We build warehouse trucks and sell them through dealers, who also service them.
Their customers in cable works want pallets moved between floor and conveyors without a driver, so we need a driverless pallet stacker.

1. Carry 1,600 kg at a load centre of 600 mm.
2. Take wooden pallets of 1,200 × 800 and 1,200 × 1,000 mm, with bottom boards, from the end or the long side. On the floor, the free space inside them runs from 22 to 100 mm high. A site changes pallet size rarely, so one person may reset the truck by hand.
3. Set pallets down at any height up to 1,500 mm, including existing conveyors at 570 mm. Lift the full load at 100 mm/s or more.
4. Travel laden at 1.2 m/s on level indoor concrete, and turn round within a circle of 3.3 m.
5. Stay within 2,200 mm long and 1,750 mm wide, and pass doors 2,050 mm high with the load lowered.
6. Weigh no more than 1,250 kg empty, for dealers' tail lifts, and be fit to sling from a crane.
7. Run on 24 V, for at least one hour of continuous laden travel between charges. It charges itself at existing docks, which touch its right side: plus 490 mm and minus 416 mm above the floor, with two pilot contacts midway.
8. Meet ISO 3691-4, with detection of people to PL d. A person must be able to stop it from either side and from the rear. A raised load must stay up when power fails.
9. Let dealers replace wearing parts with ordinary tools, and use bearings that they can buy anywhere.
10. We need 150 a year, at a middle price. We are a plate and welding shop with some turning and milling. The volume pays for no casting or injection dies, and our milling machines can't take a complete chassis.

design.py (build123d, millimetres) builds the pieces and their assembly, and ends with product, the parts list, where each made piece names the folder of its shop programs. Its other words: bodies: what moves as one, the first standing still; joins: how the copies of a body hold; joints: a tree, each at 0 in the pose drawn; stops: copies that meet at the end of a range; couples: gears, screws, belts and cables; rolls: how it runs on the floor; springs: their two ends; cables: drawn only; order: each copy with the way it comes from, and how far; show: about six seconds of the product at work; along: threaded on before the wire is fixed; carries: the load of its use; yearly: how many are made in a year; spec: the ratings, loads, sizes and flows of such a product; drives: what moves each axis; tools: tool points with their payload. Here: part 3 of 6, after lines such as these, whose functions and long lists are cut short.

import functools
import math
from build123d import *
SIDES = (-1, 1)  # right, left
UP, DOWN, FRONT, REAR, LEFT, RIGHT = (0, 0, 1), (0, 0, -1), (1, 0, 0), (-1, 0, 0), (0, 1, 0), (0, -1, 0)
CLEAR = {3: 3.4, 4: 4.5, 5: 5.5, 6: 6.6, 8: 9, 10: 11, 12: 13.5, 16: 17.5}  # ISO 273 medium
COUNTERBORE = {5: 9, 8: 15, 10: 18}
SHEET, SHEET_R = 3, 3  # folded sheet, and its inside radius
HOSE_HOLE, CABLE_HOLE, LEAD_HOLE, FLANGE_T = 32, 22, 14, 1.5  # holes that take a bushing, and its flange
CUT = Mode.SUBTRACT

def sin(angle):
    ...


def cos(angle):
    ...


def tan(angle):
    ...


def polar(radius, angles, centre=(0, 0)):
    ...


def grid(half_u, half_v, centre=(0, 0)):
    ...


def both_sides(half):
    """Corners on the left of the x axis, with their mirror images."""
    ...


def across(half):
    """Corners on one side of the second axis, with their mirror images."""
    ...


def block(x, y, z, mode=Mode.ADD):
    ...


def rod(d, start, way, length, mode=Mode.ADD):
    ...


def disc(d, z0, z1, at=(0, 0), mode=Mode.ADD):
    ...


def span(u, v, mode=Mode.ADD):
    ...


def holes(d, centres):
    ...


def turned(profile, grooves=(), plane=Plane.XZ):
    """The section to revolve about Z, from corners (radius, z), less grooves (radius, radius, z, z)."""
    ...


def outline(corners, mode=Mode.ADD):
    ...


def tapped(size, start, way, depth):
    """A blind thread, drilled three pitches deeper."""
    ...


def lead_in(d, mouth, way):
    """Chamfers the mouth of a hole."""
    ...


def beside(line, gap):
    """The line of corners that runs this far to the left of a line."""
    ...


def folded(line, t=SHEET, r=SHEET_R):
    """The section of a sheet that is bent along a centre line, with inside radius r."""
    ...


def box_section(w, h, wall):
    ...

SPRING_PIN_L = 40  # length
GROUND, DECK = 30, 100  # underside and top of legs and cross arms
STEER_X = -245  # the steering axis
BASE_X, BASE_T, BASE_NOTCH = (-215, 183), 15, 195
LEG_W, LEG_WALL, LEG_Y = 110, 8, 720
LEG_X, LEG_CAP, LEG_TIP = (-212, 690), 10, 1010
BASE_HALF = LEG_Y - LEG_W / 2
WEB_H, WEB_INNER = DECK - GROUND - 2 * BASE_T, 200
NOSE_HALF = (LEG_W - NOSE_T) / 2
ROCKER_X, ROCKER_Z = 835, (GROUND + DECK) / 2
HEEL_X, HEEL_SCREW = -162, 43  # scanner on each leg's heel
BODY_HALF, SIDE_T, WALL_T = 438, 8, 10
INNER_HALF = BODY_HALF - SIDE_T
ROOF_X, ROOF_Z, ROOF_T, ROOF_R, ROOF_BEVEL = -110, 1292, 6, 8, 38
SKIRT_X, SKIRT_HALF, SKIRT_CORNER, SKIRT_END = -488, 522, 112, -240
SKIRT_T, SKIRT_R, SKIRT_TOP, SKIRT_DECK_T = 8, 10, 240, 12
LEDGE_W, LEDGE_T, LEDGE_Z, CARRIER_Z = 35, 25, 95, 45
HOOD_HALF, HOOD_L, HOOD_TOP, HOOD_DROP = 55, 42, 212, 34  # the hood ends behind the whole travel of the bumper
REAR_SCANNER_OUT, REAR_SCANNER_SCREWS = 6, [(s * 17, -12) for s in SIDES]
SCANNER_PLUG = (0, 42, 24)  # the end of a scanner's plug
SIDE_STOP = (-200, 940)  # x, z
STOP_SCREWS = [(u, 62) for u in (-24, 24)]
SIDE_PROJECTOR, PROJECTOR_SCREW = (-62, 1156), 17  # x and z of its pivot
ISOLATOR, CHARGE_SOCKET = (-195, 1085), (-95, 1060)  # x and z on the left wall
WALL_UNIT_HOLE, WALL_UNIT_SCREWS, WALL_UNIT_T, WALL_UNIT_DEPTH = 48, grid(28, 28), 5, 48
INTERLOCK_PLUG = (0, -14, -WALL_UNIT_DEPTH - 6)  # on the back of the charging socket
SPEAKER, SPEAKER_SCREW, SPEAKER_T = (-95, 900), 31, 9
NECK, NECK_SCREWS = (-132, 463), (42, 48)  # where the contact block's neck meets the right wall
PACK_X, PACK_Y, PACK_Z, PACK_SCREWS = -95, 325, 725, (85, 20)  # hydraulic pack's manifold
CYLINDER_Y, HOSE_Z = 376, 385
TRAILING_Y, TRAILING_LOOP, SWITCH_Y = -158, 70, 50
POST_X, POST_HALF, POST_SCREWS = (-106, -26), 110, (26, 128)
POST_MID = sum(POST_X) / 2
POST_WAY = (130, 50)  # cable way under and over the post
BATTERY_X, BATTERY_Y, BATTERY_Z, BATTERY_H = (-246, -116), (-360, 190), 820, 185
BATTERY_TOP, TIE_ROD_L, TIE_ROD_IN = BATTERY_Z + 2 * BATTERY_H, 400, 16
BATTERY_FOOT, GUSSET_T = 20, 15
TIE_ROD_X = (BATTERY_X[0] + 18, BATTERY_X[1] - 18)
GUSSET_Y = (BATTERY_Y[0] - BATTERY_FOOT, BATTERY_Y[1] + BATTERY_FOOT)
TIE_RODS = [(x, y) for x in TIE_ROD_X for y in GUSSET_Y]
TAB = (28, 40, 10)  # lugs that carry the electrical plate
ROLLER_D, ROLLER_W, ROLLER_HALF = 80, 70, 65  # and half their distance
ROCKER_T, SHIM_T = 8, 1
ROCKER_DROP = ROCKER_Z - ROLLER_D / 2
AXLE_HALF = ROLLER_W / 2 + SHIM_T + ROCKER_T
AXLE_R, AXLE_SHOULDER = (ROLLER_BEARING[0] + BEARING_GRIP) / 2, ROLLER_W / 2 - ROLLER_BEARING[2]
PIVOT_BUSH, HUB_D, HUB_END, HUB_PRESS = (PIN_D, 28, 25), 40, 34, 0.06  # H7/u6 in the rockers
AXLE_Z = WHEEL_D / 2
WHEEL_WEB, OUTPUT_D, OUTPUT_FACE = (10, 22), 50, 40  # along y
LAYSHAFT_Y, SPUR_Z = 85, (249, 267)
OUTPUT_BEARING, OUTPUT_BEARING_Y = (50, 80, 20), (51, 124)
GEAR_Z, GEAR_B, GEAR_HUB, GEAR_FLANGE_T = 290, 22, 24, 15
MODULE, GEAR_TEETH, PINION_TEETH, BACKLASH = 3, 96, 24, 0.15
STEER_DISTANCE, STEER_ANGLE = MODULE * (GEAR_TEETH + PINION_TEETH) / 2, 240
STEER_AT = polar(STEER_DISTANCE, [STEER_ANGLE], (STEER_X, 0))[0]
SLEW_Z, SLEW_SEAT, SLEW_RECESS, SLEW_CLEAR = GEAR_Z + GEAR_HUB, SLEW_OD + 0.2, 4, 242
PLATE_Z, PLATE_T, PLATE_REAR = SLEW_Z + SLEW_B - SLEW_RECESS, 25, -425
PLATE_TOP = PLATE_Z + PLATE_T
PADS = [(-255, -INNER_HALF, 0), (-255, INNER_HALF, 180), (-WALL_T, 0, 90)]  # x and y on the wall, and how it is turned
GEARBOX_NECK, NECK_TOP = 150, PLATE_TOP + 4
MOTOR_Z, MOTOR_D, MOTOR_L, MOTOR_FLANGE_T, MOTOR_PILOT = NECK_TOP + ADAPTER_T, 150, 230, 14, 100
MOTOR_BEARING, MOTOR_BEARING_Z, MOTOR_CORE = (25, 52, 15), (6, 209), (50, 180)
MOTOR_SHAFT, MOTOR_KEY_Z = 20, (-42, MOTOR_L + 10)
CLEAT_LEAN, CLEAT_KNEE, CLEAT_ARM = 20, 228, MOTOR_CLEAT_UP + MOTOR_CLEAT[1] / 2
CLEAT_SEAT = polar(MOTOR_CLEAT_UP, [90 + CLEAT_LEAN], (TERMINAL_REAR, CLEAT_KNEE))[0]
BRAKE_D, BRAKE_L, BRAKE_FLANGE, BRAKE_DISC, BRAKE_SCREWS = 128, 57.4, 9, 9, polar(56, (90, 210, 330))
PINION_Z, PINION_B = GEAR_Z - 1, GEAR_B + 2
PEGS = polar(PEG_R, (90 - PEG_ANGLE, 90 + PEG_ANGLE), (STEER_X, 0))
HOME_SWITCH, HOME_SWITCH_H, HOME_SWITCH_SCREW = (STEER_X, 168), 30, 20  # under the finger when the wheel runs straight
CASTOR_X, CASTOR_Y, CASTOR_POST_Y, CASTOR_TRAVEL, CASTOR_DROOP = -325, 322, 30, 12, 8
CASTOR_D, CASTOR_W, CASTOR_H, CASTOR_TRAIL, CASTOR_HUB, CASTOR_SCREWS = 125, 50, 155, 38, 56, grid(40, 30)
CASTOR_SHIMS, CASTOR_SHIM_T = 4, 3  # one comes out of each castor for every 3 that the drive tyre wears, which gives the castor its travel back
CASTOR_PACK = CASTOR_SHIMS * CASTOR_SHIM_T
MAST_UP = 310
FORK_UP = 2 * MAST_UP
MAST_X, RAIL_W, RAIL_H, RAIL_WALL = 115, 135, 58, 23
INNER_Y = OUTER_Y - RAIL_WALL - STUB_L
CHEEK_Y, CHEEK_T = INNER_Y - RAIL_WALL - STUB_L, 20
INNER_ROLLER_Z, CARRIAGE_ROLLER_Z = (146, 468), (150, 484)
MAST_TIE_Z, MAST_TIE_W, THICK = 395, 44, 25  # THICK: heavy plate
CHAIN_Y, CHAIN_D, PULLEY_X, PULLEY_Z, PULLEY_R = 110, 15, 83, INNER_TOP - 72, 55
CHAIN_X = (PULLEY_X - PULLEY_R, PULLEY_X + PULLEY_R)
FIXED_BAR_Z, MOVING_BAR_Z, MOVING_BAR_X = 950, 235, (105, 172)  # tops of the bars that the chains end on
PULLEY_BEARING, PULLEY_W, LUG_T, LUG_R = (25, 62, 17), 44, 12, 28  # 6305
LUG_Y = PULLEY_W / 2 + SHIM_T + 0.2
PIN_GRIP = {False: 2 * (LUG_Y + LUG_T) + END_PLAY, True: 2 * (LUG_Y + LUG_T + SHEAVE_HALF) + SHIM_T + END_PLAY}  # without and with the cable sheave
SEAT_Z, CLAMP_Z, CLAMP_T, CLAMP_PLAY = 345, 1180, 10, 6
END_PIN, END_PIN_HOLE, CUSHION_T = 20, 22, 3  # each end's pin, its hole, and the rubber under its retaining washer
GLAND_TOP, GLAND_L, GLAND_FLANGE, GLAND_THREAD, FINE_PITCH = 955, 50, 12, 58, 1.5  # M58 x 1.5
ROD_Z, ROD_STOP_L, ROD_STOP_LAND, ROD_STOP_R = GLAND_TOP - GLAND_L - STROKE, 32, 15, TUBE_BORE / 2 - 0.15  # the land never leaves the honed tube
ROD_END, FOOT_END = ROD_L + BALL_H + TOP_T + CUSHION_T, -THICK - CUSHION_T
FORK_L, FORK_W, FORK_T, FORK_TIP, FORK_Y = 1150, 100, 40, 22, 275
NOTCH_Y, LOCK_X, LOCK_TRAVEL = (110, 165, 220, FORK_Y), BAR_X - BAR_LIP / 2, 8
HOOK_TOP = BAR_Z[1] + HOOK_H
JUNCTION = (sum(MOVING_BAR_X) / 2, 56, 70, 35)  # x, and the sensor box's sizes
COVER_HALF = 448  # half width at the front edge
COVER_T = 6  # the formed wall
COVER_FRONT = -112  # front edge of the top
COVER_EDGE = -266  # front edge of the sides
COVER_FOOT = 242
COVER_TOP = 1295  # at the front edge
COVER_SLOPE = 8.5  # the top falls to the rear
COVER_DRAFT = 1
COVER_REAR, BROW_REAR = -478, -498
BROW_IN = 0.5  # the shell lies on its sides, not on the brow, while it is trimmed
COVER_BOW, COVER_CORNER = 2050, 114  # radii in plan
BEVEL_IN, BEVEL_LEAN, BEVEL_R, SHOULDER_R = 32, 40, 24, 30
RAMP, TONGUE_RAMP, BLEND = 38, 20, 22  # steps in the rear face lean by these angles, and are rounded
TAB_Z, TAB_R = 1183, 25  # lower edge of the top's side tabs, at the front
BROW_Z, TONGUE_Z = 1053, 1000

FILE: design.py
TONGUE_HALF = (135, 85)
RECESS_X, RECESS_Z = -455, (482, 818)  # flat panel sunk into the bow
SCOOP_X, SCOOP_Z, SCOOP_HALF = -460, 282, (235, 150)
COVER_SCREW_X, COVER_SCREW_Z, COVER_HOLE, COVER_SLEEVE = -296, (342, 878), 10, 7
STRIP_X, STRIP_L, STRIP_W = -275, 460, 17
REAR_STOP_Z = 1080
STOP_HOLE = 22.3  # IEC 60947-5-1, 22 mm
COVER_ROOF = Plane((COVER_FRONT, 0, COVER_TOP), (cos(COVER_SLOPE), 0, sin(COVER_SLOPE)), (-sin(COVER_SLOPE), 0, cos(COVER_SLOPE)))
STRIP_AT = (STRIP_X - COVER_FRONT) / cos(COVER_SLOPE)  # along the roof


def cover_half(x):
    return COVER_HALF + (x - COVER_FRONT) * tan(COVER_DRAFT)


def cover_plan(rear, inset, front):
    """The cover seen from above: drafted sides, round corners and a bowed rear."""
    with BuildSketch() as plan:
        outline(both_sides([(rear - 120, cover_half(rear - 120) - inset), (front, cover_half(front) - inset)]))
        with Locations((rear + COVER_BOW, 0)):
            Circle(COVER_BOW - inset, mode=Mode.INTERSECT)
        fillet(plan.vertices().sort_by(Axis.X)[:2], COVER_CORNER - inset)
    return plan.sketch


def ramped(x, corners, grow, way, angle):
    """A trapezoid (half widths and heights) on the rear face that widens along x at an angle."""
    (y0, z0), (y1, z1) = corners
    with BuildSketch() as shape:
        Polygon((-y0, z0), (y0, z0), (y1, z1), (-y1, z1), align=None)
        fillet(shape.vertices(), 40)
        offset(amount=grow + 45 / tan(angle))
    with BuildPart() as boss:
        extrude(Plane.YZ.offset(x + 45 * way) * shape.sketch, amount=45, dir=(-way, 0, 0), taper=90 - angle)
    return boss.part


def rim_on(part, radius, keep):
    """The edges that a cut has left in the bowed face of this radius."""
    bow = [face for face in part.faces().filter_by(GeomType.CYLINDER) if abs(face.radius - radius) < 0.01]
    return [edge for face in bow for edge in face.edges() if keep(edge.bounding_box())]


@functools.cache
def cover_body(inset, front):
    """The cover as a solid, inset from its skin; inset by the wall it is the shape that the sheet is formed over."""
    mitre, step = inset * tan(RAMP / 2), COVER_REAR - BROW_REAR
    bend = step / 2 / (1 - cos(RAMP))  # the brow swells out in two arcs of this radius
    band = (BROW_Z - bend * sin(RAMP), BROW_Z + bend * sin(RAMP))
    swell = [(bend * (1 - cos(a)), band[0] + bend * sin(a), a) for a in (0, RAMP / 3, 2 * RAMP / 3, RAMP)]
    swell += [(step - out, 2 * BROW_Z - z, a) for out, z, a in swell[-2::-1]]
    sections = [Plane.XY.offset(z + inset * sin(a)) * cover_plan(COVER_REAR - out * (1 + BROW_IN / step) - inset * (1 - cos(a)), inset + BROW_IN * out / step, front) for out, z, a in swell]
    with BuildPart() as tongue:
        extrude(sections[-1].moved(Pos(0, 0, 10)), amount=-260, dir=UP)
        add(ramped(BROW_REAR - 3 + inset, [(TONGUE_HALF[1], TONGUE_Z), (TONGUE_HALF[0] + 30, BROW_Z + 90)], -inset * tan(TONGUE_RAMP / 2) - 3, 1, TONGUE_RAMP), mode=Mode.INTERSECT)
        fillet(rim_on(tongue.part, COVER_BOW - inset - BROW_IN, lambda box: box.min.Z < band[1]), BLEND - inset)
    with BuildPart() as cap:
        rim = cover_plan(BROW_REAR - 12, BEVEL_IN - 110 * tan(BEVEL_LEAN) + inset / cos(BEVEL_LEAN), front + 250)
        rim = COVER_ROOF.offset(-110) * Pos(-COVER_FRONT, 0) * rim
        extrude(rim, amount=110 - inset, taper=BEVEL_LEAN)
        fillet(cap.faces().sort_by(Axis.Z)[-2:].sort_by(SortBy.AREA)[-1].edges(), BEVEL_R - inset)
        extrude(rim, amount=1200, dir=DOWN)
    with BuildPart() as scoop:
        add(ramped(SCOOP_X + inset, [(SCOOP_HALF[0], SCOOP_Z - 130), (SCOOP_HALF[1], SCOOP_Z)], mitre, -1, RAMP))
        fillet(faces().sort_by(Axis.X)[-1].edges(), BLEND + inset)
    with BuildPart() as body:
        extrude(sections[0], amount=band[0] - COVER_FOOT + 30 + inset, dir=DOWN)
        with BuildSketch(Plane.XZ):
            x, low, high = RECESS_X + inset, RECESS_Z[0] - mitre, RECESS_Z[1] + mitre
            Polygon((x, low), (x, high), (x - 45, high + 45 / tan(RAMP)), (x - 45, low - 45 / tan(RAMP)), align=None)
            fillet(vertices().group_by(Axis.X)[-1], BLEND + inset)
        extrude(amount=COVER_HALF, both=True, mode=Mode.SUBTRACT)
        add(scoop.part, mode=Mode.SUBTRACT)
        fillet(rim_on(body.part, COVER_BOW - inset, lambda box: COVER_FOOT - 20 < box.max.Z < band[0] - 1), BLEND - inset)
        loft(sections)
        extrude(sections[-1], amount=300, dir=UP)
        add(tongue.part)
        add(cap.part, mode=Mode.INTERSECT)
        walls = [face for face in faces() if abs(face.normal_at().Z) < 0.01 and face.normal_at().X < 0.9]
        fillet([edge for face in walls for edge in face.edges() if edge.bounding_box().min.Z > band[1] + 50], SHOULDER_R - inset)
    return body.part


def side_plane(s):
    """The plane of a side's cut-out, parallel to the other side; its origin lies under the front edge."""
    return Plane((COVER_EDGE, s * cover_half(COVER_EDGE), 0), (cos(COVER_DRAFT), -s * sin(COVER_DRAFT), 0), (-s * sin(COVER_DRAFT), -cos(COVER_DRAFT), 0))


def side_cut():
    """What is routed out of each side of the cover."""
    width, past = COVER_FRONT - COVER_EDGE, 12
    edge = lambda u: (u, TAB_Z + (u - width) * tan(COVER_SLOPE))
    with BuildSketch() as cut:
        Polygon((0, COVER_FOOT - past), (width + past, COVER_FOOT - past), edge(width + past), edge(0), align=None)
        fillet(cut.vertices().group_by(Axis.X)[0].sort_by(Axis.Y)[-1], TAB_R)
    return cut.sketch


def strip_slot():
    with BuildSketch(Plane.XY.offset(COVER_TOP + STRIP_AT * sin(COVER_SLOPE) + 3)) as slot:
        with Locations((STRIP_X + 0.4, 0)):
            SlotOverall(STRIP_L, STRIP_W, rotation=90)
    return slot.sketch


def make_cover():
    with BuildPart() as cover:
        add(cover_body(0, COVER_FRONT + 20))
        add(cover_body(COVER_T, COVER_FRONT + 40), mode=Mode.SUBTRACT)
        split(bisect_by=Plane.YZ.offset(COVER_FRONT), keep=Keep.BOTTOM)
        split(bisect_by=Plane.XY.offset(COVER_FOOT), keep=Keep.TOP)
        for s in SIDES:
            extrude(side_plane(s) * side_cut(), amount=30, both=True, mode=Mode.SUBTRACT)
        extrude(strip_slot(), amount=-3 * COVER_T, mode=Mode.SUBTRACT)
        with BuildSketch(Plane.YZ.offset(BROW_REAR)):
            with Locations((0, REAR_STOP_Z)):
                Circle(STOP_HOLE / 2)
        extrude(amount=3 * COVER_T, both=True, mode=Mode.SUBTRACT)
        with BuildSketch(Plane.XZ):
            with Locations(*[(COVER_SCREW_X, z) for z in COVER_SCREW_Z]):
                Circle(COVER_HOLE / 2)
        extrude(amount=COVER_HALF + 10, both=True, mode=Mode.SUBTRACT)
    return cover.part


# ---------------------------------------------------------------- post, console and sensor head
POST_WALL, POST_FOOT_T = 4, 10
POST_BASE = ROOF_Z + POST_FOOT_T
HEAD_X, HEAD_HALF, HEAD_Z = (-205, -5), 120, (1707, 1842)  # the top plate passes 45 from it, chains and pulleys 25 at least
HEAD_MID, HEAD_LIP, HEAD_SCREWS = sum(HEAD_X) / 2, 34, (79, 90)
TRAY_HALF, TRAY_TOP = HEAD_HALF - SHEET - 0.5, HEAD_Z[1] - SHEET
TRAY_LINE = beside([(HEAD_X[0] + HEAD_LIP, TRAY_TOP), (HEAD_X[0], TRAY_TOP), (HEAD_X[0], HEAD_Z[0]), (HEAD_X[1], HEAD_Z[0]), (HEAD_X[1], TRAY_TOP), (HEAD_X[1] - HEAD_LIP, TRAY_TOP)], SHEET / 2)
LID_LINE = beside(across([(HEAD_HALF, HEAD_Z[0]), (HEAD_HALF, HEAD_Z[1])]), SHEET / 2)
WELD_NUT = (6, 0.55, 9, 3.5)  # DIN 929 M4: its hole, its pilot's height, its width over flats and height
LAMP_Z, LAMP_D, LAMP_STUD = 1776, 100, 20
WINDOW_Z, WINDOW, WINDOW_SCREWS = 1801, (216, 56), (98, 14)
HEAD_PROJECTOR_Z = 1734
CONSOLE_X, CONSOLE_HALF, CONSOLE_Z, CONSOLE_BEVEL = (-141, -54), 165, (1404, 1592), 26
CONSOLE_FACE = across([(CONSOLE_HALF, CONSOLE_Z[0]), (CONSOLE_HALF, CONSOLE_Z[1] - CONSOLE_BEVEL), (CONSOLE_HALF - CONSOLE_BEVEL, CONSOLE_Z[1])])
CONSOLE_LINE = beside(CONSOLE_FACE, SHEET / 2)
GLASS_T, GLASS_ROOM = 2, 1.2
SCREEN_Z, SCREEN, SCREEN_BEZEL, SCREEN_BACK, SCREEN_SCREWS = 1498, (198, 134), (224, 166, 5), (186, 126, 18), (92, 75)
BUTTON_Y, BUTTON_Z, BUTTON_D = 139, (1503, 1540), 19
POST_CABLE_Z, POST_LEAD_X = 1462, -80
HATCHES, HATCH, HATCH_SCREWS, HATCH_HOLE = [(s * 50, 1352) for s in SIDES], (76, 68), (30, 26), 40
PROJECTOR_OUT, PROJECTOR_D, PROJECTOR_W, PROJECTOR_H = 54, 48, 62, 52
PROJECTOR_TILT = 28  # outward: the lines fall 330 outside the legs and 620 behind the bumper
BRACKET_H = 36
BRACKET_LINE = both_sides([(PROJECTOR_OUT + BRACKET_H / 2, (PROJECTOR_W + SHEET) / 2), (SHEET / 2, (PROJECTOR_W + SHEET) / 2)])
STOP_OUT, STOP_SHEET_HALF = 52, 38
STOP_LINE = [(SHEET / 2, 74), (SHEET / 2, 36), (STOP_OUT - SHEET / 2, 36), (STOP_OUT - SHEET / 2, -38)]
LEGEND_T = 1
STRIP_FLANGE = 3

def make_post():
    """Z = 0 is its foot; it stands about its own middle."""
    depth = POST_X[1] - POST_X[0]
    with BuildPart() as post:
        extrude(box_section(depth, 2 * POST_HALF, POST_WALL), amount=HEAD_Z[0] - POST_BASE)
        rear = lambda d, y, z: rod(d, (-depth / 2, y, z - POST_BASE), FRONT, POST_WALL, CUT)
        for y, z in grid(*SCREEN_SCREWS, (0, SCREEN_Z)) + [at for middle in HATCHES for at in grid(*HATCH_SCREWS, middle)]:
            rear(4, y, z)
        for y, z in HATCHES:
            rear(HATCH_HOLE, y, z)
        rear(CABLE_HOLE, 0, POST_CABLE_Z)
        for s in SIDES:
            rod(LEAD_HOLE, (POST_LEAD_X - POST_MID, s * POST_HALF, POST_CABLE_Z - POST_BASE), (0, -s, 0), POST_WALL, CUT)
    return post.part


def make_post_foot():
    """Screwed on from under the roof, since the console overhangs it."""
    with BuildPart() as foot:
        with BuildSketch():
            RectangleRounded(2 * (POST_MID - ROOF_X), 2 * POST_SCREWS[1] + 24, 8)
            SlotOverall(*POST_WAY, rotation=90, mode=CUT)
            holes(8, grid(*POST_SCREWS))
        extrude(amount=POST_FOOT_T)
    return foot.part


def make_hatch():
    with BuildPart() as hatch:
        with BuildSketch():
            RectangleRounded(*HATCH, 6)
            holes(CLEAR[4], grid(*HATCH_SCREWS))
        extrude(amount=SHEET)
    return hatch.part


def make_console_hood():
    """Sides and top of the console, notched for the post; Z runs from its face to the front."""
    with BuildPart() as hood:
        extrude(folded(CONSOLE_LINE), amount=CONSOLE_X[1] - CONSOLE_X[0])
        block((-POST_HALF - 0.3, POST_HALF + 0.3), CONSOLE_Z, (POST_X[0] - CONSOLE_X[0], 200), CUT)
    return hood.part


def make_console_floor():
    with BuildPart() as floor:
        with BuildSketch():
            span(CONSOLE_X, (SHEET - CONSOLE_HALF, CONSOLE_HALF - SHEET))
            span((POST_X[0], 0), (-POST_HALF - 0.3, POST_HALF + 0.3), CUT)
        extrude(amount=SHEET)
    return floor.part


def make_console_back():
    side, shoulder, top = beside(CONSOLE_FACE, SHEET)[:3]
    with BuildPart() as back:
        with BuildSketch():
            outline([(POST_HALF, side[1] + SHEET), (side[0], side[1] + SHEET), shoulder, top, (POST_HALF, top[1])])
            fillet(vertices().filter_by(lambda v: v.X > POST_HALF + 1 and v.Y > SCREEN_Z), SHEET_R)
        extrude(amount=SHEET)
    return back.part


def make_console_face():
    with BuildPart() as face:
        with BuildSketch():
            outline(CONSOLE_FACE)
            fillet(vertices().filter_by(lambda v: v.Y > SCREEN_Z), SHEET_R + SHEET)
            with Locations((0, SCREEN_Z)):
                RectangleRounded(SCREEN_BACK[0] + 1, SCREEN_BACK[1] + 1, 2, mode=CUT)
            holes(CLEAR[4], grid(*SCREEN_SCREWS, (0, SCREEN_Z)))
            holes(BUTTON_D + 0.3, [(s * BUTTON_Y, z) for s in SIDES for z in BUTTON_Z])
        extrude(amount=SHEET)
    return face.part


def make_screen_case():
    with BuildPart() as case:
        with BuildSketch():
            RectangleRounded(*SCREEN_BEZEL[:2], 6)
            holes(CLEAR[4], grid(*SCREEN_SCREWS))
        extrude(amount=SCREEN_BEZEL[2])
        with BuildSketch():
            RectangleRounded(*SCREEN_BACK[:2], 3)
        extrude(amount=-SCREEN_BACK[2])
        with BuildSketch(Plane.XY.offset(SCREEN_BEZEL[2])):
            Rectangle(SCREEN[0] + 2 * GLASS_ROOM, SCREEN[1] + 2 * GLASS_ROOM)
        extrude(amount=-GLASS_T, mode=CUT)
        disc(14, -SCREEN_BACK[2] - 8, -SCREEN_BACK[2], (0, POST_CABLE_Z - SCREEN_Z))
    return case.part


def make_screen_glass():
    with BuildPart() as glass:
        block((-SCREEN[0] / 2, SCREEN[0] / 2), (-SCREEN[1] / 2, SCREEN[1] / 2), (SCREEN_BEZEL[2] - GLASS_T, SCREEN_BEZEL[2]))
    return glass.part


def make_button(key):
    """A lit, oblong push button, or the key switch above it."""
    with BuildPart() as button:
        revolve(turned([(0, -34), (8, -34), (8, -16), (BUTTON_D / 2, -16), (BUTTON_D / 2, 0), (12, 0), (11, 3), (8.5, 3), (8.5, 7), (0, 7)]), Axis.Z)
        if key:
            block((-2, 2), (-9, 9), (7, 20))
        else:
            for sizes, height in (((32, 25), 4), ((26, 19), 8)):
                with BuildSketch():
                    RectangleRounded(*sizes, 2)
                extrude(amount=height)
    return button.part


def make_head_tray():
    """Floor, rear and front of the head; Z runs across the truck."""
    with BuildPart() as tray:
        extrude(folded(TRAY_LINE), amount=TRAY_HALF, both=True)
        for s in SIDES:
            block(HEAD_X, (TRAY_TOP - SHEET - SHEET_R - 2, TRAY_TOP), (s * (TRAY_HALF - 4), s * TRAY_HALF), CUT)
        with BuildSketch(Plane.XZ.offset(-HEAD_Z[0])):
            with Locations((POST_MID, 0)):
                SlotOverall(*POST_WAY, rotation=90)
        extrude(amount=-SHEET, mode=CUT)
        with BuildSketch(Plane.YZ.offset(HEAD_X[0])):
            with Locations((WINDOW_Z, 0)):
                RectangleRounded(WINDOW[1] - 20, WINDOW[0] - 40, 6)
            with Locations(*grid(*WINDOW_SCREWS[::-1], (WINDOW_Z, 0))):
                Circle(CLEAR[4] / 2)
            with Locations((HEAD_PROJECTOR_Z, 0)):
                Circle(LEAD_HOLE / 2)
                with Locations(*[(0, s * PROJECTOR_SCREW) for s in SIDES]):
                    Circle(CLEAR[5] / 2)
        extrude(amount=SHEET, mode=CUT)
        for x, z in grid(*HEAD_SCREWS, (HEAD_MID, 0)):
            rod(WELD_NUT[0], (x, TRAY_TOP, z), RIGHT, SHEET, CUT)
    return tray.part


def make_head_lid():
    """Top and both ends of the head; Z runs along the truck from the head's middle."""
    with BuildPart() as lid:
        extrude(folded(LID_LINE), amount=(HEAD_X[1] - HEAD_X[0]) / 2, both=True)
        rod(LAMP_STUD + 0.5, (-HEAD_HALF, LAMP_Z, 0), FRONT, 2 * HEAD_HALF, CUT)
        for z, x in grid(*HEAD_SCREWS):
            rod(5, (x, HEAD_Z[1], z), RIGHT, SHEET, CUT)
        rod(12.5, (0, HEAD_Z[1], 0), RIGHT, SHEET, CUT)
    return lid.part


def make_weld_nut():
    hole, pilot, flats, height = WELD_NUT
    with BuildPart() as nut:
        with BuildSketch():
            RegularPolygon(flats / 2, 6, major_radius=False)
        extrude(amount=-height)
        disc(hole - 0.1, 0, pilot)
        disc(4, -height, pilot, mode=CUT)
    return nut.part


def make_way_trim():
    """Rubber trim round the cable way under and over the post."""
    with BuildPart() as trim:
        for grow, height in ((0, -ROOF_T), (8, FLANGE_T)):
            with BuildSketch():
                SlotOverall(POST_WAY[0] + grow, POST_WAY[1] + grow, rotation=90)
                SlotOverall(POST_WAY[0] - 5, POST_WAY[1] - 5, rotation=90, mode=CUT)
            extrude(amount=height)
    return trim.part


def make_window():
    with BuildPart() as window:
        with BuildSketch():
            RectangleRounded(*WINDOW, 6)
            holes(CLEAR[4], grid(*WINDOW_SCREWS))
        extrude(amount=SHEET)
    return window.part


def make_lidar():
    """Navigation scanner; it looks along +Z through the window."""
    with BuildPart() as lidar:
        with BuildSketch():
            RectangleRounded(WINDOW[0] - 6, WINDOW[1] - 8, 5)
        extrude(amount=-58)
        for at in grid(*WINDOW_SCREWS):
            disc(4, -12, 0, at, CUT)
        disc(14, -66, -58, (40, 0))
    return lidar.part


def make_lamp_base():
    with BuildPart() as base:
        disc(LAMP_D + 8, 0, 12)
        disc(LAMP_STUD, -16, 0)
    return base.part


def make_lamp_lens():
    with BuildPart() as lens:
        disc(LAMP_D, 12, 40)
        fillet(lens.edges().group_by(Axis.Z)[-1], 20)
    return lens.part


def make_antenna():
    with BuildPart() as antenna:
        disc(36, 0, 14)
        fillet(antenna.edges().group_by(Axis.Z)[-1], 9)
        disc(12, -14, 0)
    return antenna.part


# ---------------------------------------------------------------- projectors, stop buttons, scanners, light strip
def make_projector_bracket():
    """A stirrup; X points away from the wall. Two screws pinch the projector between its cheeks, at the tilt that it is set to."""
    with BuildPart() as bracket:
        extrude(folded(BRACKET_LINE), amount=BRACKET_H / 2, both=True)
        with BuildSketch(Plane.XZ):
            span((0, PROJECTOR_OUT + BRACKET_H / 2), (-BRACKET_H / 2, BRACKET_H / 2))
            fillet(vertices().group_by(Axis.X)[-1], 15)
            holes(CLEAR[6], [(PROJECTOR_OUT, 0)])
        extrude(amount=PROJECTOR_W, both=True, mode=Mode.INTERSECT)
        rod(LEAD_HOLE, (0, 0, 0), FRONT, SHEET, CUT)
        for s in SIDES:
            rod(CLEAR[5], (0, s * PROJECTOR_SCREW, 0), FRONT, SHEET, CUT)
    return bracket.part


def make_projector():
    """Z runs from its back along the beam."""
    with BuildPart() as projector:
        with BuildSketch():
            RectangleRounded(PROJECTOR_D, PROJECTOR_W, 10)
        extrude(amount=PROJECTOR_H)
        for s in SIDES:
            rod(6, (0, s * PROJECTOR_W / 2, PROJECTOR_H / 2), (0, -s, 0), 12, CUT)
    return projector.part


def make_projector_lens():
    with BuildPart() as lens:
        with BuildSketch(Plane.XY.offset(PROJECTOR_H)):
            SlotOverall(56, 40, rotation=90)
        extrude(amount=16)
        fillet(lens.edges().group_by(Axis.Z)[-1], 10)
    return lens.part


def make_stop_bracket():
    """X points away from the wall, Y up from the button."""
    with BuildPart() as bracket:
        extrude(folded(STOP_LINE), amount=STOP_SHEET_HALF, both=True)
        rod(STOP_HOLE, (STOP_OUT, 0, 0), REAR, SHEET, CUT)
        for u, v in STOP_SCREWS:
            rod(CLEAR[5], (0, v, u), FRONT, SHEET, CUT)
    return bracket.part


def make_stop_body():
    """Collar, barrel and contact blocks; Z = 0 is the yellow disc's face."""
    with BuildPart() as body:
        disc(29.5, 0, 11)
        disc(22, -18, 0)
        disc(20, -44, -18)
    return body.part


def make_stop_head():
    with BuildPart() as head:
        revolve(turned([(0, 11), (10, 11), (10, 20), (20, 23), (20, 32), (15, 37), (0, 39)]), Axis.Z)
    return head.part


def make_scanner(foot):
    """Safety laser scanner, its plug along +Y: it stands on a foot on each leg's heel, and hangs by its tapped base under the skirt's hood."""
    with BuildPart() as scanner:
        with BuildSketch():
            RectangleRounded(68, 68, 22)
        extrude(amount=42)
        revolve(turned([(0, 42), (28, 42), (34, 74), (36, 74), (36, 83), (33, 86), (0, 86)]), Axis.Z)
        rod(12, SCANNER_PLUG, RIGHT, 10)
        if foot:
            with BuildSketch():
                SlotOverall(2 * HEEL_SCREW + 16, 30)
                Circle(38)
                holes(CLEAR[5], [(s * HEEL_SCREW, 0) for s in SIDES])
            extrude(amount=5)
        else:
            for at in REAR_SCANNER_SCREWS:
                disc(4, 0, 10, at, CUT)
    return scanner.part


def make_light_strip():
    """Z = 0 is the cover's skin; its flange is bonded under the slot."""
    with BuildPart() as strip:
        with BuildSketch(Plane.XY.offset(-COVER_T)):
            SlotOverall(STRIP_L - 1.5, STRIP_W - 1.5, rotation=90)
        extrude(amount=COVER_T + 2)
        with BuildSketch(Plane.XY.offset(-COVER_T)):
            RectangleRounded(STRIP_W + 20, STRIP_L + 24, 6)
        extrude(amount=-STRIP_FLANGE)
    return strip.part


def make_speaker():
    with BuildPart() as speaker:
        with BuildSketch():
            RectangleRounded(78, 78, 8)
            holes(4, grid(SPEAKER_SCREW, SPEAKER_SCREW))
        extrude(amount=SPEAKER_T)
        revolve(turned([(0, SPEAKER_T), (34, SPEAKER_T), (22, 18), (25, 18), (25, 30), (0, 30)]), Axis.Z)
        revolve(turned([(0, 0), (31, 0), (8, 12), (0, 12)]), Axis.Z, mode=CUT)
    return speaker.part


# ---------------------------------------------------------------- charging contacts, on the right side
NECK_W, NECK_WALL, NECK_WAY, NECK_FLANGE_T = 70, 4, 56, 15
BLOCK_X, BLOCK_Z, BLOCK_FACE, BLOCK_DEPTH, BLOCK_END_T = (-312, -86), (392, 514), -680, 70, 15
BLOCK_MID, BLOCK_L, BLOCK_H = (sum(BLOCK_X) / 2, sum(BLOCK_Z) / 2), BLOCK_X[1] - BLOCK_X[0], BLOCK_Z[1] - BLOCK_Z[0]
INSULATOR_T, INSULATOR_BEVEL, INSULATOR_SCREWS = 15, 2, ((BLOCK_L - BLOCK_END_T) / 2, 38)
BLOCK_BACK = BLOCK_FACE + INSULATOR_T + BLOCK_DEPTH
NECK_L = -BODY_HALF - NECK_FLANGE_T - BLOCK_BACK
BLOCK_LINE = beside(both_sides([(0, BLOCK_H / 2), (BLOCK_DEPTH, BLOCK_H / 2)]), SHEET / 2)
CONTACT, CONTACT_Z, CONTACT_SUNK, CONTACT_SCREW, CONTACT_R, CONTACT_PLAY = (160, 22, 10), 37, 8, 60, 5, 0.3
PILOT_CONTACT, PILOT_X, PILOT_SCREW, WASHER_T = (54, 14, 10), 42, 15, 1.6
# A copper boss passes the insulator behind each strip: lug, boss and strip are clamped metal to metal under a spring washer
BOSS_D, BOSS_L, BOSS_HOLE, BOSSES = 18, 12, 18.5, [(0, s * CONTACT_Z) for s in SIDES]
BOSS_PROFILE = [(CLEAR[8] / 2, 0), (BOSS_D / 2 - 0.3, 0), (BOSS_D / 2, 0.3), (BOSS_D / 2, BOSS_L - 0.3), (BOSS_D / 2 - 0.3, BOSS_L), (CLEAR[8] / 2, BOSS_L)]
PALM_T, BARREL_D, BARREL, SPRING_WASHER_T = 2.5, 10, (12, 30), 2  # DIN 46235 lug, DIN 6796 washer


def make_neck_flange():
    with BuildPart() as flange:
        with BuildSketch():
            RectangleRounded(2 * NECK_SCREWS[0] + 26, 2 * NECK_SCREWS[1] + 26, 6)
            holes(NECK_WAY, [(0, 0)])
            holes(8, grid(*NECK_SCREWS))
        extrude(amount=NECK_FLANGE_T)
    return flange.part


def make_neck():
    with BuildPart() as neck:
        extrude(box_section(NECK_W, NECK_W, NECK_WALL), amount=NECK_L)
    return neck.part


def make_contact_case():
    """X runs from its open face to its back, Y up, Z to the front."""
    with BuildPart() as case:
        extrude(folded(BLOCK_LINE), amount=BLOCK_L / 2, both=True)
        rod(NECK_WAY, (BLOCK_DEPTH, NECK[1] - BLOCK_MID[1], NECK[0] - BLOCK_MID[0]), REAR, SHEET, CUT)
    return case.part


def make_contact_end():
    with BuildPart() as end:
        with BuildSketch():
            span((0, BLOCK_DEPTH - SHEET), (SHEET - BLOCK_H / 2, BLOCK_H / 2 - SHEET))
            fillet(vertices().group_by(Axis.X)[-1], SHEET_R)
        extrude(amount=BLOCK_END_T)
        for s in SIDES:
            tapped(5, (0, s * INSULATOR_SCREWS[1], BLOCK_END_T / 2), FRONT, 13)
    return end.part


def contact_places():
    """Each contact's middle, sizes, and how far its two screws stand from the middle."""
    return [((0, s * CONTACT_Z), CONTACT, CONTACT_SCREW) for s in SIDES] + [((s * PILOT_X, 0), PILOT_CONTACT, PILOT_SCREW) for s in SIDES]


def make_insulator():
    with BuildPart() as insulator:
        with BuildSketch():
            Rectangle(BLOCK_L, BLOCK_H)
            holes(CLEAR[5], grid(*INSULATOR_SCREWS))
            holes(CLEAR[6], [(x + s * screw, y) for (x, y), _, screw in contact_places() for s in SIDES])
            holes(BOSS_HOLE, BOSSES)
        extrude(amount=INSULATOR_T)
        chamfer(insulator.faces().sort_by(Axis.Z)[-1].outer_wire().edges(), INSULATOR_BEVEL)
        with BuildSketch(Plane.XY.offset(INSULATOR_T)):
            for at, (length, width, _), _ in contact_places():
                with Locations(at):
                    RectangleRounded(length + 2 * CONTACT_PLAY, width + 2 * CONTACT_PLAY, CONTACT_R + CONTACT_PLAY)
            with Locations(*grid(*INSULATOR_SCREWS)):
                Circle(COUNTERBORE[5] / 2)
        extrude(amount=-CONTACT_SUNK, mode=CUT)
    return insulator.part


def make_contact(sizes, screw, boss=False):
    with BuildPart() as contact:
        with BuildSketch():
            RectangleRounded(*sizes[:2], CONTACT_R)
            holes(6, [(s * screw, 0) for s in SIDES])
            if boss:
                holes(8, [(0, 0)])
        extrude(amount=sizes[2])
    return contact.part


def make_contact_boss():
    with BuildPart() as boss:
        revolve(turned(BOSS_PROFILE), Axis.Z)
    return boss.part


def make_cable_lug():
    """Its lead leaves along +X."""
    with BuildPart() as lug:
        with BuildSketch():
            Circle(BOSS_D / 2)
            span((0, BARREL[0] + 3), (-7, 7))
            holes(8.4, [(0, 0)])
        extrude(amount=PALM_T)
        rod(BARREL_D, (BARREL[0], 0, BARREL_D / 2 + 0.5), FRONT, BARREL[1] - BARREL[0])
    return lug.part


# ---------------------------------------------------------------- battery, hydraulic pack and electrical plate
PACK_HALF, PACK_H, PACK_EAR, PACK_PORT_Z = 65, 70, 12, -18
PACK_PORTS = [(-40, -PACK_HALF - 8, 0), (-95, CYLINDER_Y - PACK_Y, PACK_PORT_Z - 25)]  # mouths: the right hose leaves sideways, the left one downward from an elbow
PACK_VALVES, PACK_VALVE_L = [(10, 15, 34), (-35, 15, 34), (-5, -22, 20)], 45  # y, z and diameter: proportional valve, seat valve, pressure sensor
BATTERY_MID = (sum(BATTERY_X) / 2, sum(BATTERY_Y) / 2)
BATTERY_PLUG, BATTERY_PLUG_Z, BATTERY_LEADS = (56, 32, 36), 50, [(16, -6), (-16, -6), (0, 8)]  # a module's connector; across and up: plus, minus, data
BATTERY_EYE, BATTERY_EYE_HOLE = 34, 18
PANEL_BACK, PANEL_T, PANEL_HALF, PANEL_SPAN = -256, 6, INNER_HALF - 4, (818, 1190)  # encoder, brake and motor lift off under it
PANEL_WING = (190, 635)  # from this y it reaches down to this z, behind the pack
PANEL_FACE = PANEL_BACK - PANEL_T
PANEL_SCREWS = [(s * (INNER_HALF - TAB[0] / 2), z) for s, low in zip(SIDES, (PANEL_SPAN[0], PANEL_WING[1])) for z in (low + 30, PANEL_SPAN[1] - 30)]
DEVICE_FOOT, SOCKET_H = 4, 8
DEVICES = {  # y and z on the plate; width, height, depth; sockets across and up
    "Computer": (-300, 1095, 200, 150, 65, 5, 2),
    "Safety controller": (-115, 1095, 150, 150, 80, 6, 5),
    "Network switch": (15, 1095, 70, 130, 70, 2, 3),
    "Main fuse": (120, 1095, 44, 120, 40, 1, 2),
    "Main contactor": (220, 1095, 80, 110, 70, 2, 3),
    "Charge contactor": (335, 1095, 80, 110, 70, 2, 3),
    "Traction drive": (-285, 911, 210, 150, 70, 4, 3),
    "Steering drive": (-120, 911, 110, 150, 50, 3, 3),
    "DC converter": (245, 877, 100, 130, 45, 4, 2),
    "Pump contactor": (372, 770, 80, 110, 70, 2, 3),
    "Pump controller": (260, 715, 130, 120, 60, 3, 3),
    "Branch fuses": (360, 930, 110, 60, 35, 4, 2),
    "Minus bar": (130, 985, 220, 30, 25, 7, 1),
}
CLEAT_AT, CLEAT, CLEAT_SCREW = (0, 950), (56, 20, 39), 22.5  # holds the drive unit's cables over the steering axis
CLEAT_TURN = 12  # aims their loop to the left, past the steering drive
CLEAT_WAYS = [(-13, 30, 9), (0, 30, 9), (13, 30, 9), (7, 16, 5), (-7, 16, 5)]  # across, off the plate, cable
JUNCTION_SOCKETS = [(12, -22), (12, 22), (12, 0), (-16, -22), (-16, 11)]  # right fork, left fork, pallet sensor, trailing cable, height encoder
BOARD_AT, BOARD, BOARD_T, BOARD_SCREWS, BOARD_STAND, BOARD_PLUG_H = (125, 920), (130, 90), 2, (60, 40), 10, 8
BOARD_PLUGS = [(-45 + 18 * k, -34) for k in range(6)] + [(-40, 34), (10, 34)]  # six outputs, supply, inputs


def make_battery():
    """One module, from its underside: two bosses for the tie rods and a lifting eye at each end, and the connector at the left one."""
    with BuildPart() as battery:
        with BuildSketch():
            span(BATTERY_X, BATTERY_Y)
            fillet(vertices(), 6)
            with Locations(*[(x, BATTERY_MID[1]) for x in TIE_ROD_X]):
                SlotCenterToCenter(GUSSET_Y[1] - GUSSET_Y[0], 20, rotation=90)
            holes(11, TIE_RODS)
        extrude(amount=BATTERY_H)
        for at in TIE_RODS:
            lead_in(11, (*at, 0), UP)
        with Locations((BATTERY_MID[0], BATTERY_Y[1] + BATTERY_PLUG[1] / 2, BATTERY_PLUG_Z)):
            Box(*BATTERY_PLUG)
        with BuildSketch(Plane.YZ.offset(BATTERY_MID[0])):
            with Locations((BATTERY_MID[1], BATTERY_H - BATTERY_EYE)):
                SlotOverall(BATTERY_Y[1] - BATTERY_Y[0] + 2 * BATTERY_EYE, BATTERY_EYE)
            holes(BATTERY_EYE_HOLE, [(y + s * BATTERY_EYE / 2, BATTERY_H - BATTERY_EYE) for y, s in zip(BATTERY_Y, SIDES)])
        extrude(amount=4, both=True)
    return battery.part


def make_tie_rod():
    with BuildPart() as tie_rod:
        disc(8, -TIE_ROD_L, 0)
        chamfer(tie_rod.edges().filter_by(GeomType.CIRCLE), 0.8)
    return tie_rod.part


def make_wall_unit(isolator):
    """The battery isolator with its handle, or the capped socket for charging by hand; Z = 0 is the wall's outer face."""
    with BuildPart() as unit:
        with BuildSketch():
            RectangleRounded(72, 72, 8)
            holes(CLEAR[5], WALL_UNIT_SCREWS)
        extrude(amount=WALL_UNIT_T)
        disc(WALL_UNIT_HOLE - 2, -WALL_UNIT_DEPTH, 0)
        disc(54, WALL_UNIT_T, 14 if isolator else 26)
        fillet(unit.edges().group_by(Axis.Z)[-1], 3)
        if isolator:
            with BuildSketch(Plane.XY.offset(14)):
                SlotOverall(46, 12, rotation=90)
            extrude(amount=18)
        else:
            rod(10, INTERLOCK_PLUG, UP, 8)
    return unit.part


def make_pump_block():
    """Manifold with gear pump, relief, check and lowering valves and the pressure sensor; the origin is its middle."""
    wall = -WALL_T - PACK_X
    with BuildPart() as manifold:
        block((-PACK_HALF, wall), (-PACK_HALF, PACK_HALF), (-PACK_H / 2, PACK_H / 2))
        block((wall - PACK_EAR, wall), (-PACK_SCREWS[0] - 12, PACK_SCREWS[0] + 12), (-PACK_H / 2, PACK_H / 2))
        for y, z in grid(*PACK_SCREWS):
            rod(CLEAR[8], (wall, y, z), REAR, PACK_EAR, CUT)
        rod(20, PACK_PORTS[0], LEFT, 8)
        x, y, z = PACK_PORTS[1]
        block((x - 11, -PACK_HALF), (y - 11, y + 11), (PACK_PORT_Z - 11, PACK_PORT_Z + 11))
        disc(20, z, PACK_PORT_Z, (x, y))
        for y, z, d in PACK_VALVES:
            rod(d, (-PACK_HALF, y, z), REAR, PACK_VALVE_L)
        block((-30, 30), (-30, 30), (-PACK_H / 2 - 75, -PACK_H / 2))
        disc(14, -PACK_H / 2 - 220, -PACK_H / 2 - 75)
        disc(50, -PACK_H / 2 - 235, -PACK_H / 2 - 210)
    return manifold.part


def make_pump_motor():
    with BuildPart() as motor:
        disc(127, PACK_H / 2, PACK_H / 2 + 235)
        fillet(motor.edges().group_by(Axis.Z)[-1], 12)
        for s in SIDES:
            rod(12, (-55, s * 22, PACK_H / 2 + 190), REAR, 22)
    return motor.part


def make_tank():
    with BuildPart() as tank:
        with BuildSketch(Plane.XY.offset(-PACK_H / 2)):
            RectangleRounded(2 * PACK_HALF, 2 * PACK_HALF, 25)
        extrude(amount=-250)
        offset(amount=-3, openings=tank.faces().sort_by(Axis.Z)[-1])
    return tank.part


def device_screws(name):
    """About the unit's middle."""
    _, _, width, height, *_ = DEVICES[name]
    return [(s * (width / 2 + 7), 0) for s in SIDES] if height < 40 else [(0, s * (height / 2 + 7)) for s in SIDES]


def device_socket(name, k):
    """The k-th socket about the unit's middle, counted in rows from the top."""
    _, _, width, height, _, columns, rows = DEVICES[name]
    return width * ((k % columns + 0.5) / columns - 0.5), height * (0.5 - (k // columns + 0.5) / rows)


def make_device(name):
    _, _, width, height, depth, columns, rows = DEVICES[name]
    with BuildPart() as unit:
        with BuildSketch():
            RectangleRounded(*((width + 28, height) if height < 40 else (width, height + 28)), 4)
            holes(CLEAR[5], device_screws(name))
        extrude(amount=DEVICE_FOOT)
        with BuildSketch():
            RectangleRounded(width, height, 5)
        extrude(amount=depth)
        with BuildSketch(Plane.XY.offset(depth)):
            with Locations(*[device_socket(name, k) for k in range(columns * rows)]):
                Circle(8)
        extrude(amount=SOCKET_H)
    return unit.part


def make_panel():
    with BuildPart() as panel:
        with BuildSketch():
            span((-PANEL_HALF, PANEL_HALF), PANEL_SPAN)
            span((PANEL_WING[0], PANEL_HALF), (PANEL_WING[1], PANEL_SPAN[0]))
            fillet(vertices(), 8)
            holes(CLEAR[8], PANEL_SCREWS)
            holes(5, [(y - u, z + v) for name, (y, z, *_) in DEVICES.items() for u, v in device_screws(name)])
            holes(5, polar(CLEAT_SCREW, (CLEAT_TURN, CLEAT_TURN + 180), CLEAT_AT))
            holes(3, grid(*BOARD_SCREWS, BOARD_AT))
        extrude(amount=PANEL_T)
    return panel.part


def make_cleat():
    with BuildPart() as cleat:
        with BuildSketch():
            RectangleRounded(*CLEAT[:2], 3)
            holes(CLEAR[5], [(s * CLEAT_SCREW, 0) for s in SIDES])
        extrude(amount=CLEAT[2])
        for u, off, d in CLEAT_WAYS:
            rod(d + 0.2, (u, -CLEAT[1], off), LEFT, 2 * CLEAT[1], CUT)
    return cleat.part


def make_board():
    """Fuses and switches the lamps, projectors, speaker and the pack's seat valve."""
    with BuildPart() as board:
        with BuildSketch():
            Rectangle(*BOARD)
            holes(3.2, grid(*BOARD_SCREWS))
        extrude(amount=BOARD_T)
    return board.part


def make_junction_box():
    _, length, width, height = JUNCTION
    with BuildPart() as box:
        with BuildSketch():
            RectangleRounded(length, width + 28, 4)
            holes(CLEAR[4], [(0, s * (width / 2 + 7)) for s in SIDES])
        extrude(amount=4)
        block((-length / 2, length / 2), (-width / 2, width / 2), (0, height))
        for at in JUNCTION_SOCKETS:
            disc(14, height, height + SOCKET_H, at)
    return box.part


# ---------------------------------------------------------------- where each copy stands
def on(origin, z=UP, x=None):
    """A place whose Z points along z."""
    return Location(Plane(origin, x_dir=x or (LEFT if abs(Vector(z).X) > 0.9 else FRONT), z_dir=z))


def facing_front(x, y=0, z=0):
    """For plates drawn as y and z, whose thickness runs to the front from x."""
    return on((x, y, z), FRONT, LEFT)


def facing_right(y, x=0, z=0):
    """For plates drawn as x and z, whose thickness runs to the right from y."""
    return on((x, y, z), RIGHT, FRONT)


def pair(y, t, x=0, z=0):
    """Two such plates, whose outer faces lie at -y and +y."""
    return [facing_right(t - y, x, z), facing_right(y, x, z)]


def outward(x, y, z):
    """On both sides, with Z pointing away from the middle."""
    return [on((x, s * y, z), (0, s, 0)) for s in SIDES]


def at_each(places, *local):
    return [place * inner for place in places for inner in local]


def upright(corners, z, way=UP):
    return [on((*corner, z), way) for corner in corners]


STEER, MAST, LIFT = Pos(STEER_X, 0, 0), Pos(0, 0, MAST_UP), Pos(0, 0, FORK_UP)
FLIP = Rot(180, 0, 0)
axle = STEER * on((0, 0, AXLE_Z), LEFT)
motor = STEER * Pos(0, 0, MOTOR_Z)
brake = motor * Pos(0, 0, MOTOR_L)
motor_cleat = motor * on((CLEAT_SEAT[0], 0, CLEAT_SEAT[1]), (cos(CLEAT_LEAN), 0, sin(CLEAT_LEAN)), LEFT)
reducer = Pos(*STEER_AT, 0) * Rot(0, 0, STEER_ANGLE)
pinion = reducer * Pos(0, 0, PINION_Z) * Rot(0, 0, 180 / PINION_TEETH)
rockers = [facing_right(s * LEG_Y, ROCKER_X, ROCKER_Z) for s in SIDES]
rollers = at_each(rockers, *[Pos(s * ROLLER_HALF, -ROCKER_DROP, 0) for s in SIDES])
castors = [Pos(CASTOR_X, s * CASTOR_Y, CASTOR_H) for s in SIDES]
cylinders = [Pos(MAST_X, s * CYLINDER_Y, SEAT_Z) for s in SIDES]
glands = at_each(cylinders, Pos(0, 0, GLAND_TOP - GLAND_L))
rods = at_each(cylinders, Pos(0, 0, ROD_Z + MAST_UP))
cylinder_ends = at_each(cylinders, Pos(0, 0, -THICK) * FLIP) + at_each(rods, Pos(0, 0, ROD_END - CUSHION_T))
pulleys = outward(PULLEY_X, CHAIN_Y, PULLEY_Z + MAST_UP)
pulley_pins = at_each(pulleys, Pos(0, 0, -LUG_Y - LUG_T))
anchors = [Pos(CHAIN_X[0], s * CHAIN_Y, FIXED_BAR_Z) for s in SIDES] + [Pos(CHAIN_X[1], s * CHAIN_Y, MOVING_BAR_Z + FORK_UP) for s in SIDES]
tensioner = Pos(CHAIN_X[0], TRAILING_Y, FIXED_BAR_Z)
guides = [p for z in INNER_ROLLER_Z for p in outward(MAST_X, INNER_Y, z + MAST_UP)] + [p for z in CARRIAGE_ROLLER_Z for p in outward(MAST_X, CHEEK_Y, z + FORK_UP)]
forks = [LIFT * Pos(0, s * FORK_Y, 0) for s in SIDES]
locks = at_each(forks, Pos(LOCK_X, 0, HOOK_TOP))
heel_scanners = [Pos(HEEL_X, s * LEG_Y, DECK) * Rot(0, 0, 90 + 90 * s) for s in SIDES]
rear_scanner = on((SKIRT_X - REAR_SCANNER_OUT, 0, HOOD_TOP - SHEET), DOWN, LEFT)
stop_brackets = [on((SIDE_STOP[0], s * BODY_HALF, SIDE_STOP[1]), (s, 0, 0), (0, s, 0)) for s in SIDES]
stops = at_each(stop_brackets, on((STOP_OUT + LEGEND_T, 0, 0), FRONT)) + [on((BROW_REAR - LEGEND_T, 0, REAR_STOP_Z), REAR)]
projector_brackets = [on((SIDE_PROJECTOR[0], s * BODY_HALF, SIDE_PROJECTOR[1]), UP, (0, s, 0)) for s in SIDES] + [on((HEAD_X[0], 0, HEAD_PROJECTOR_Z), UP, REAR)]
bracket_screws = [on((SHEET, s * PROJECTOR_SCREW, 0), FRONT) for s in SIDES]
projectors = at_each(projector_brackets, Pos(PROJECTOR_OUT, 0, 0) * Rot(0, -PROJECTOR_TILT, 0) * FLIP * Pos(0, 0, -PROJECTOR_H / 2))
screen = on((CONSOLE_X[0] - SHEET, 0, SCREEN_Z), REAR, RIGHT)
buttons = [[on((CONSOLE_X[0] - SHEET, s * BUTTON_Y, z), REAR, RIGHT) for s in SIDES] for z in BUTTON_Z]
lamps = outward(HEAD_MID, HEAD_HALF, LAMP_Z)
window = on((HEAD_X[0], 0, WINDOW_Z), REAR, RIGHT)
hatches = [on((POST_X[0], y, z), REAR, RIGHT) for y, z in HATCHES]
insulator = facing_right(BLOCK_FACE + INSULATOR_T, *BLOCK_MID)
contacts = [insulator * Pos(*at, INSULATOR_T - CONTACT_SUNK) for at, _, _ in contact_places()]
bosses = [insulator * Pos(*at, INSULATOR_T - CONTACT_SUNK) * FLIP for at in BOSSES]
wall_units = [on((x, BODY_HALF, z), LEFT) for x, z in (ISOLATOR, CHARGE_SOCKET)]
pack = Pos(PACK_X, PACK_Y, PACK_Z)
devices = {name: on((PANEL_FACE, y, z), REAR, RIGHT) for name, (y, z, *_) in DEVICES.items()}

board = on((PANEL_FACE - BOARD_STAND, *BOARD_AT), REAR, RIGHT)
cleat = on((PANEL_FACE, *CLEAT_AT), REAR, RIGHT) * Rot(0, 0, -CLEAT_TURN)
junction = LIFT * Pos(JUNCTION[0], 0, MOVING_BAR_Z)
strip = Location(COVER_ROOF) * Pos(STRIP_AT, 0, 0)

AT = {
    "Base plate": [Pos(0, 0, z) for z in (GROUND, DECK - BASE_T)],
    "Front web": [facing_front(BASE_X[1] - BASE_T, -BASE_HALF, GROUND + BASE_T)],
    "Rear web": [facing_front(BASE_X[0], y, GROUND + BASE_T) for y in (-BASE_HALF, WEB_INNER)],
    "Cross web": pair(BODY_HALF, BASE_T),
    "Leg": [Pos(LEG_X[0], s * LEG_Y, ROCKER_Z) for s in SIDES],
    "Leg cap": [facing_front(LEG_X[0] - LEG_CAP, s * LEG_Y, ROCKER_Z) for s in SIDES],
    "Nose plate": [facing_front(LEG_X[1], s * LEG_Y, ROCKER_Z) for s in SIDES],
    "Leg nose": [Pos(0, s * LEG_Y, ROCKER_Z) * Rot(90 + 90 * s, 0, 0) for s in SIDES],
    "Front wall": [facing_front(-WALL_T)],
    "Right wall": pair(BODY_HALF, SIDE_T)[:1],
    "Left wall": pair(BODY_HALF, SIDE_T)[1:],
    "Roof": [facing_front(ROOF_X)],
    "Drive plate": [Pos(0, 0, PLATE_Z)],
    "Plate pad": [Pos(x, y, PLATE_TOP) * Rot(0, 0, turn) for x, y, turn in PADS],
    "Skirt": [Pos(0, 0, GROUND)],
    "Skirt end": [facing_front(SKIRT_END - SKIRT_T, y, GROUND) for y in (SKIRT_T - SKIRT_HALF, BODY_HALF)],
    "Skirt deck": [Pos(0, 0, SKIRT_TOP - SKIRT_DECK_T)],
    "Ledge": [Pos(0, 0, LEDGE_Z)],
    "Bumper carrier": [Pos(0, 0, CARRIER_Z)],
    "Bumper": [Pos()],
    "Bumper rail": [Pos()],
    "Scanner hood": [on((SKIRT_X, 0, HOOD_TOP), REAR, RIGHT)],
    "Battery gusset": [facing_right(y + GUSSET_T / 2, 0, BATTERY_Z) for y in GUSSET_Y],
    "Panel tab": [facing_front(PANEL_BACK, y, z) for y, z in PANEL_SCREWS],
    "Rocker": at_each(rockers, Pos(0, 0, -AXLE_HALF), Pos(0, 0, AXLE_HALF - ROCKER_T)),
    "Rocker hub": rockers,
    "Pivot bush": at_each(rockers, Pos(0, 0, -AXLE_HALF), Pos(0, 0, AXLE_HALF) * FLIP),
    "Grease nipple": upright([(ROCKER_X, s * LEG_Y) for s in SIDES], ROCKER_Z + HUB_D / 2),
    "Rocker pin": outward(ROCKER_X, LEG_Y, ROCKER_Z),
    "Spring pin": upright([(ROCKER_X, s * (LEG_Y - NOSE_HALF)) for s in SIDES], ROCKER_Z + SPRING_PIN_L / 2),
    "Roller axle": rollers,
    "Load roller": rollers,
    "Roller bearing inner": at_each(rollers, FLIP * Pos(0, 0, AXLE_SHOULDER), Pos(0, 0, AXLE_SHOULDER)),
    "Roller shim": at_each(rollers, FLIP * Pos(0, 0, ROLLER_W / 2), Pos(0, 0, ROLLER_W / 2)),
    "Circlip": [p * Pos(0, 0, PIN_GRIP[long] + 0.05) for p, long in zip(pulley_pins, (True, False))],
    "Slewing ring outer": [STEER * Pos(0, 0, SLEW_Z)],
    "Steering gear": [STEER * Pos(0, 0, GEAR_Z)],
    "Steering pinion": [pinion],
    "Steering motor": [reducer * Pos(0, 0, PLATE_TOP)],
    "Steering shaft": [pinion * Rot(0, 0, -90)],
    "Pinion washer": [pinion * FLIP],
    "Key": [pinion * Rot(0, 0, -90) * Pos(0, 0, 3)] + [motor * Pos(0, 0, z) for z in MOTOR_KEY_Z],
    "Gearbox housing": [STEER],
    "Input pinion": [STEER],
    "Layshaft": [STEER * Pos(0, LAYSHAFT_Y, 0)],
    "Output shaft": [axle],
    "Output bearing": [axle * Pos(0, 0, y) for y in OUTPUT_BEARING_Y],
    "Output seal": [axle * Pos(0, 0, OUTPUT_FACE + 2)],
    "Wheel centre": [axle],
    "Drive tyre": [axle],
    "Motor adapter": [STEER * Pos(0, 0, NECK_TOP)],
    "Motor housing": [motor],
    "Motor bearing": [motor * Pos(0, 0, z) for z in MOTOR_BEARING_Z],
    "Steering cam": [motor * Pos(0, 0, MOTOR_FLANGE_T)],
    "Cleat bracket": [motor * facing_right(0)],
    "Steered cable cleat": [motor_cleat],
    "Stop peg": upright(PEGS, PLATE_TOP),
    "Home switch": upright([HOME_SWITCH], PLATE_TOP),
    "Brake body": [brake],
    "Encoder body": [brake * Pos(0, 0, BRAKE_L)],
    "Castor carrier": at_each(castors, Pos(0, 0, CASTOR_PACK)),
    "Castor shim": at_each(castors, *[Pos(0, 0, k * CASTOR_SHIM_T) * Rot(0, 0, 90) for k in range(CASTOR_SHIMS)]),
    "Castor fork": castors,
    "Castor plate": at_each(castors, Rot(0, 0, 90)),
    "Castor wheel": at_each(castors, on((-CASTOR_TRAIL, 0, CASTOR_D / 2 - CASTOR_H), LEFT)),
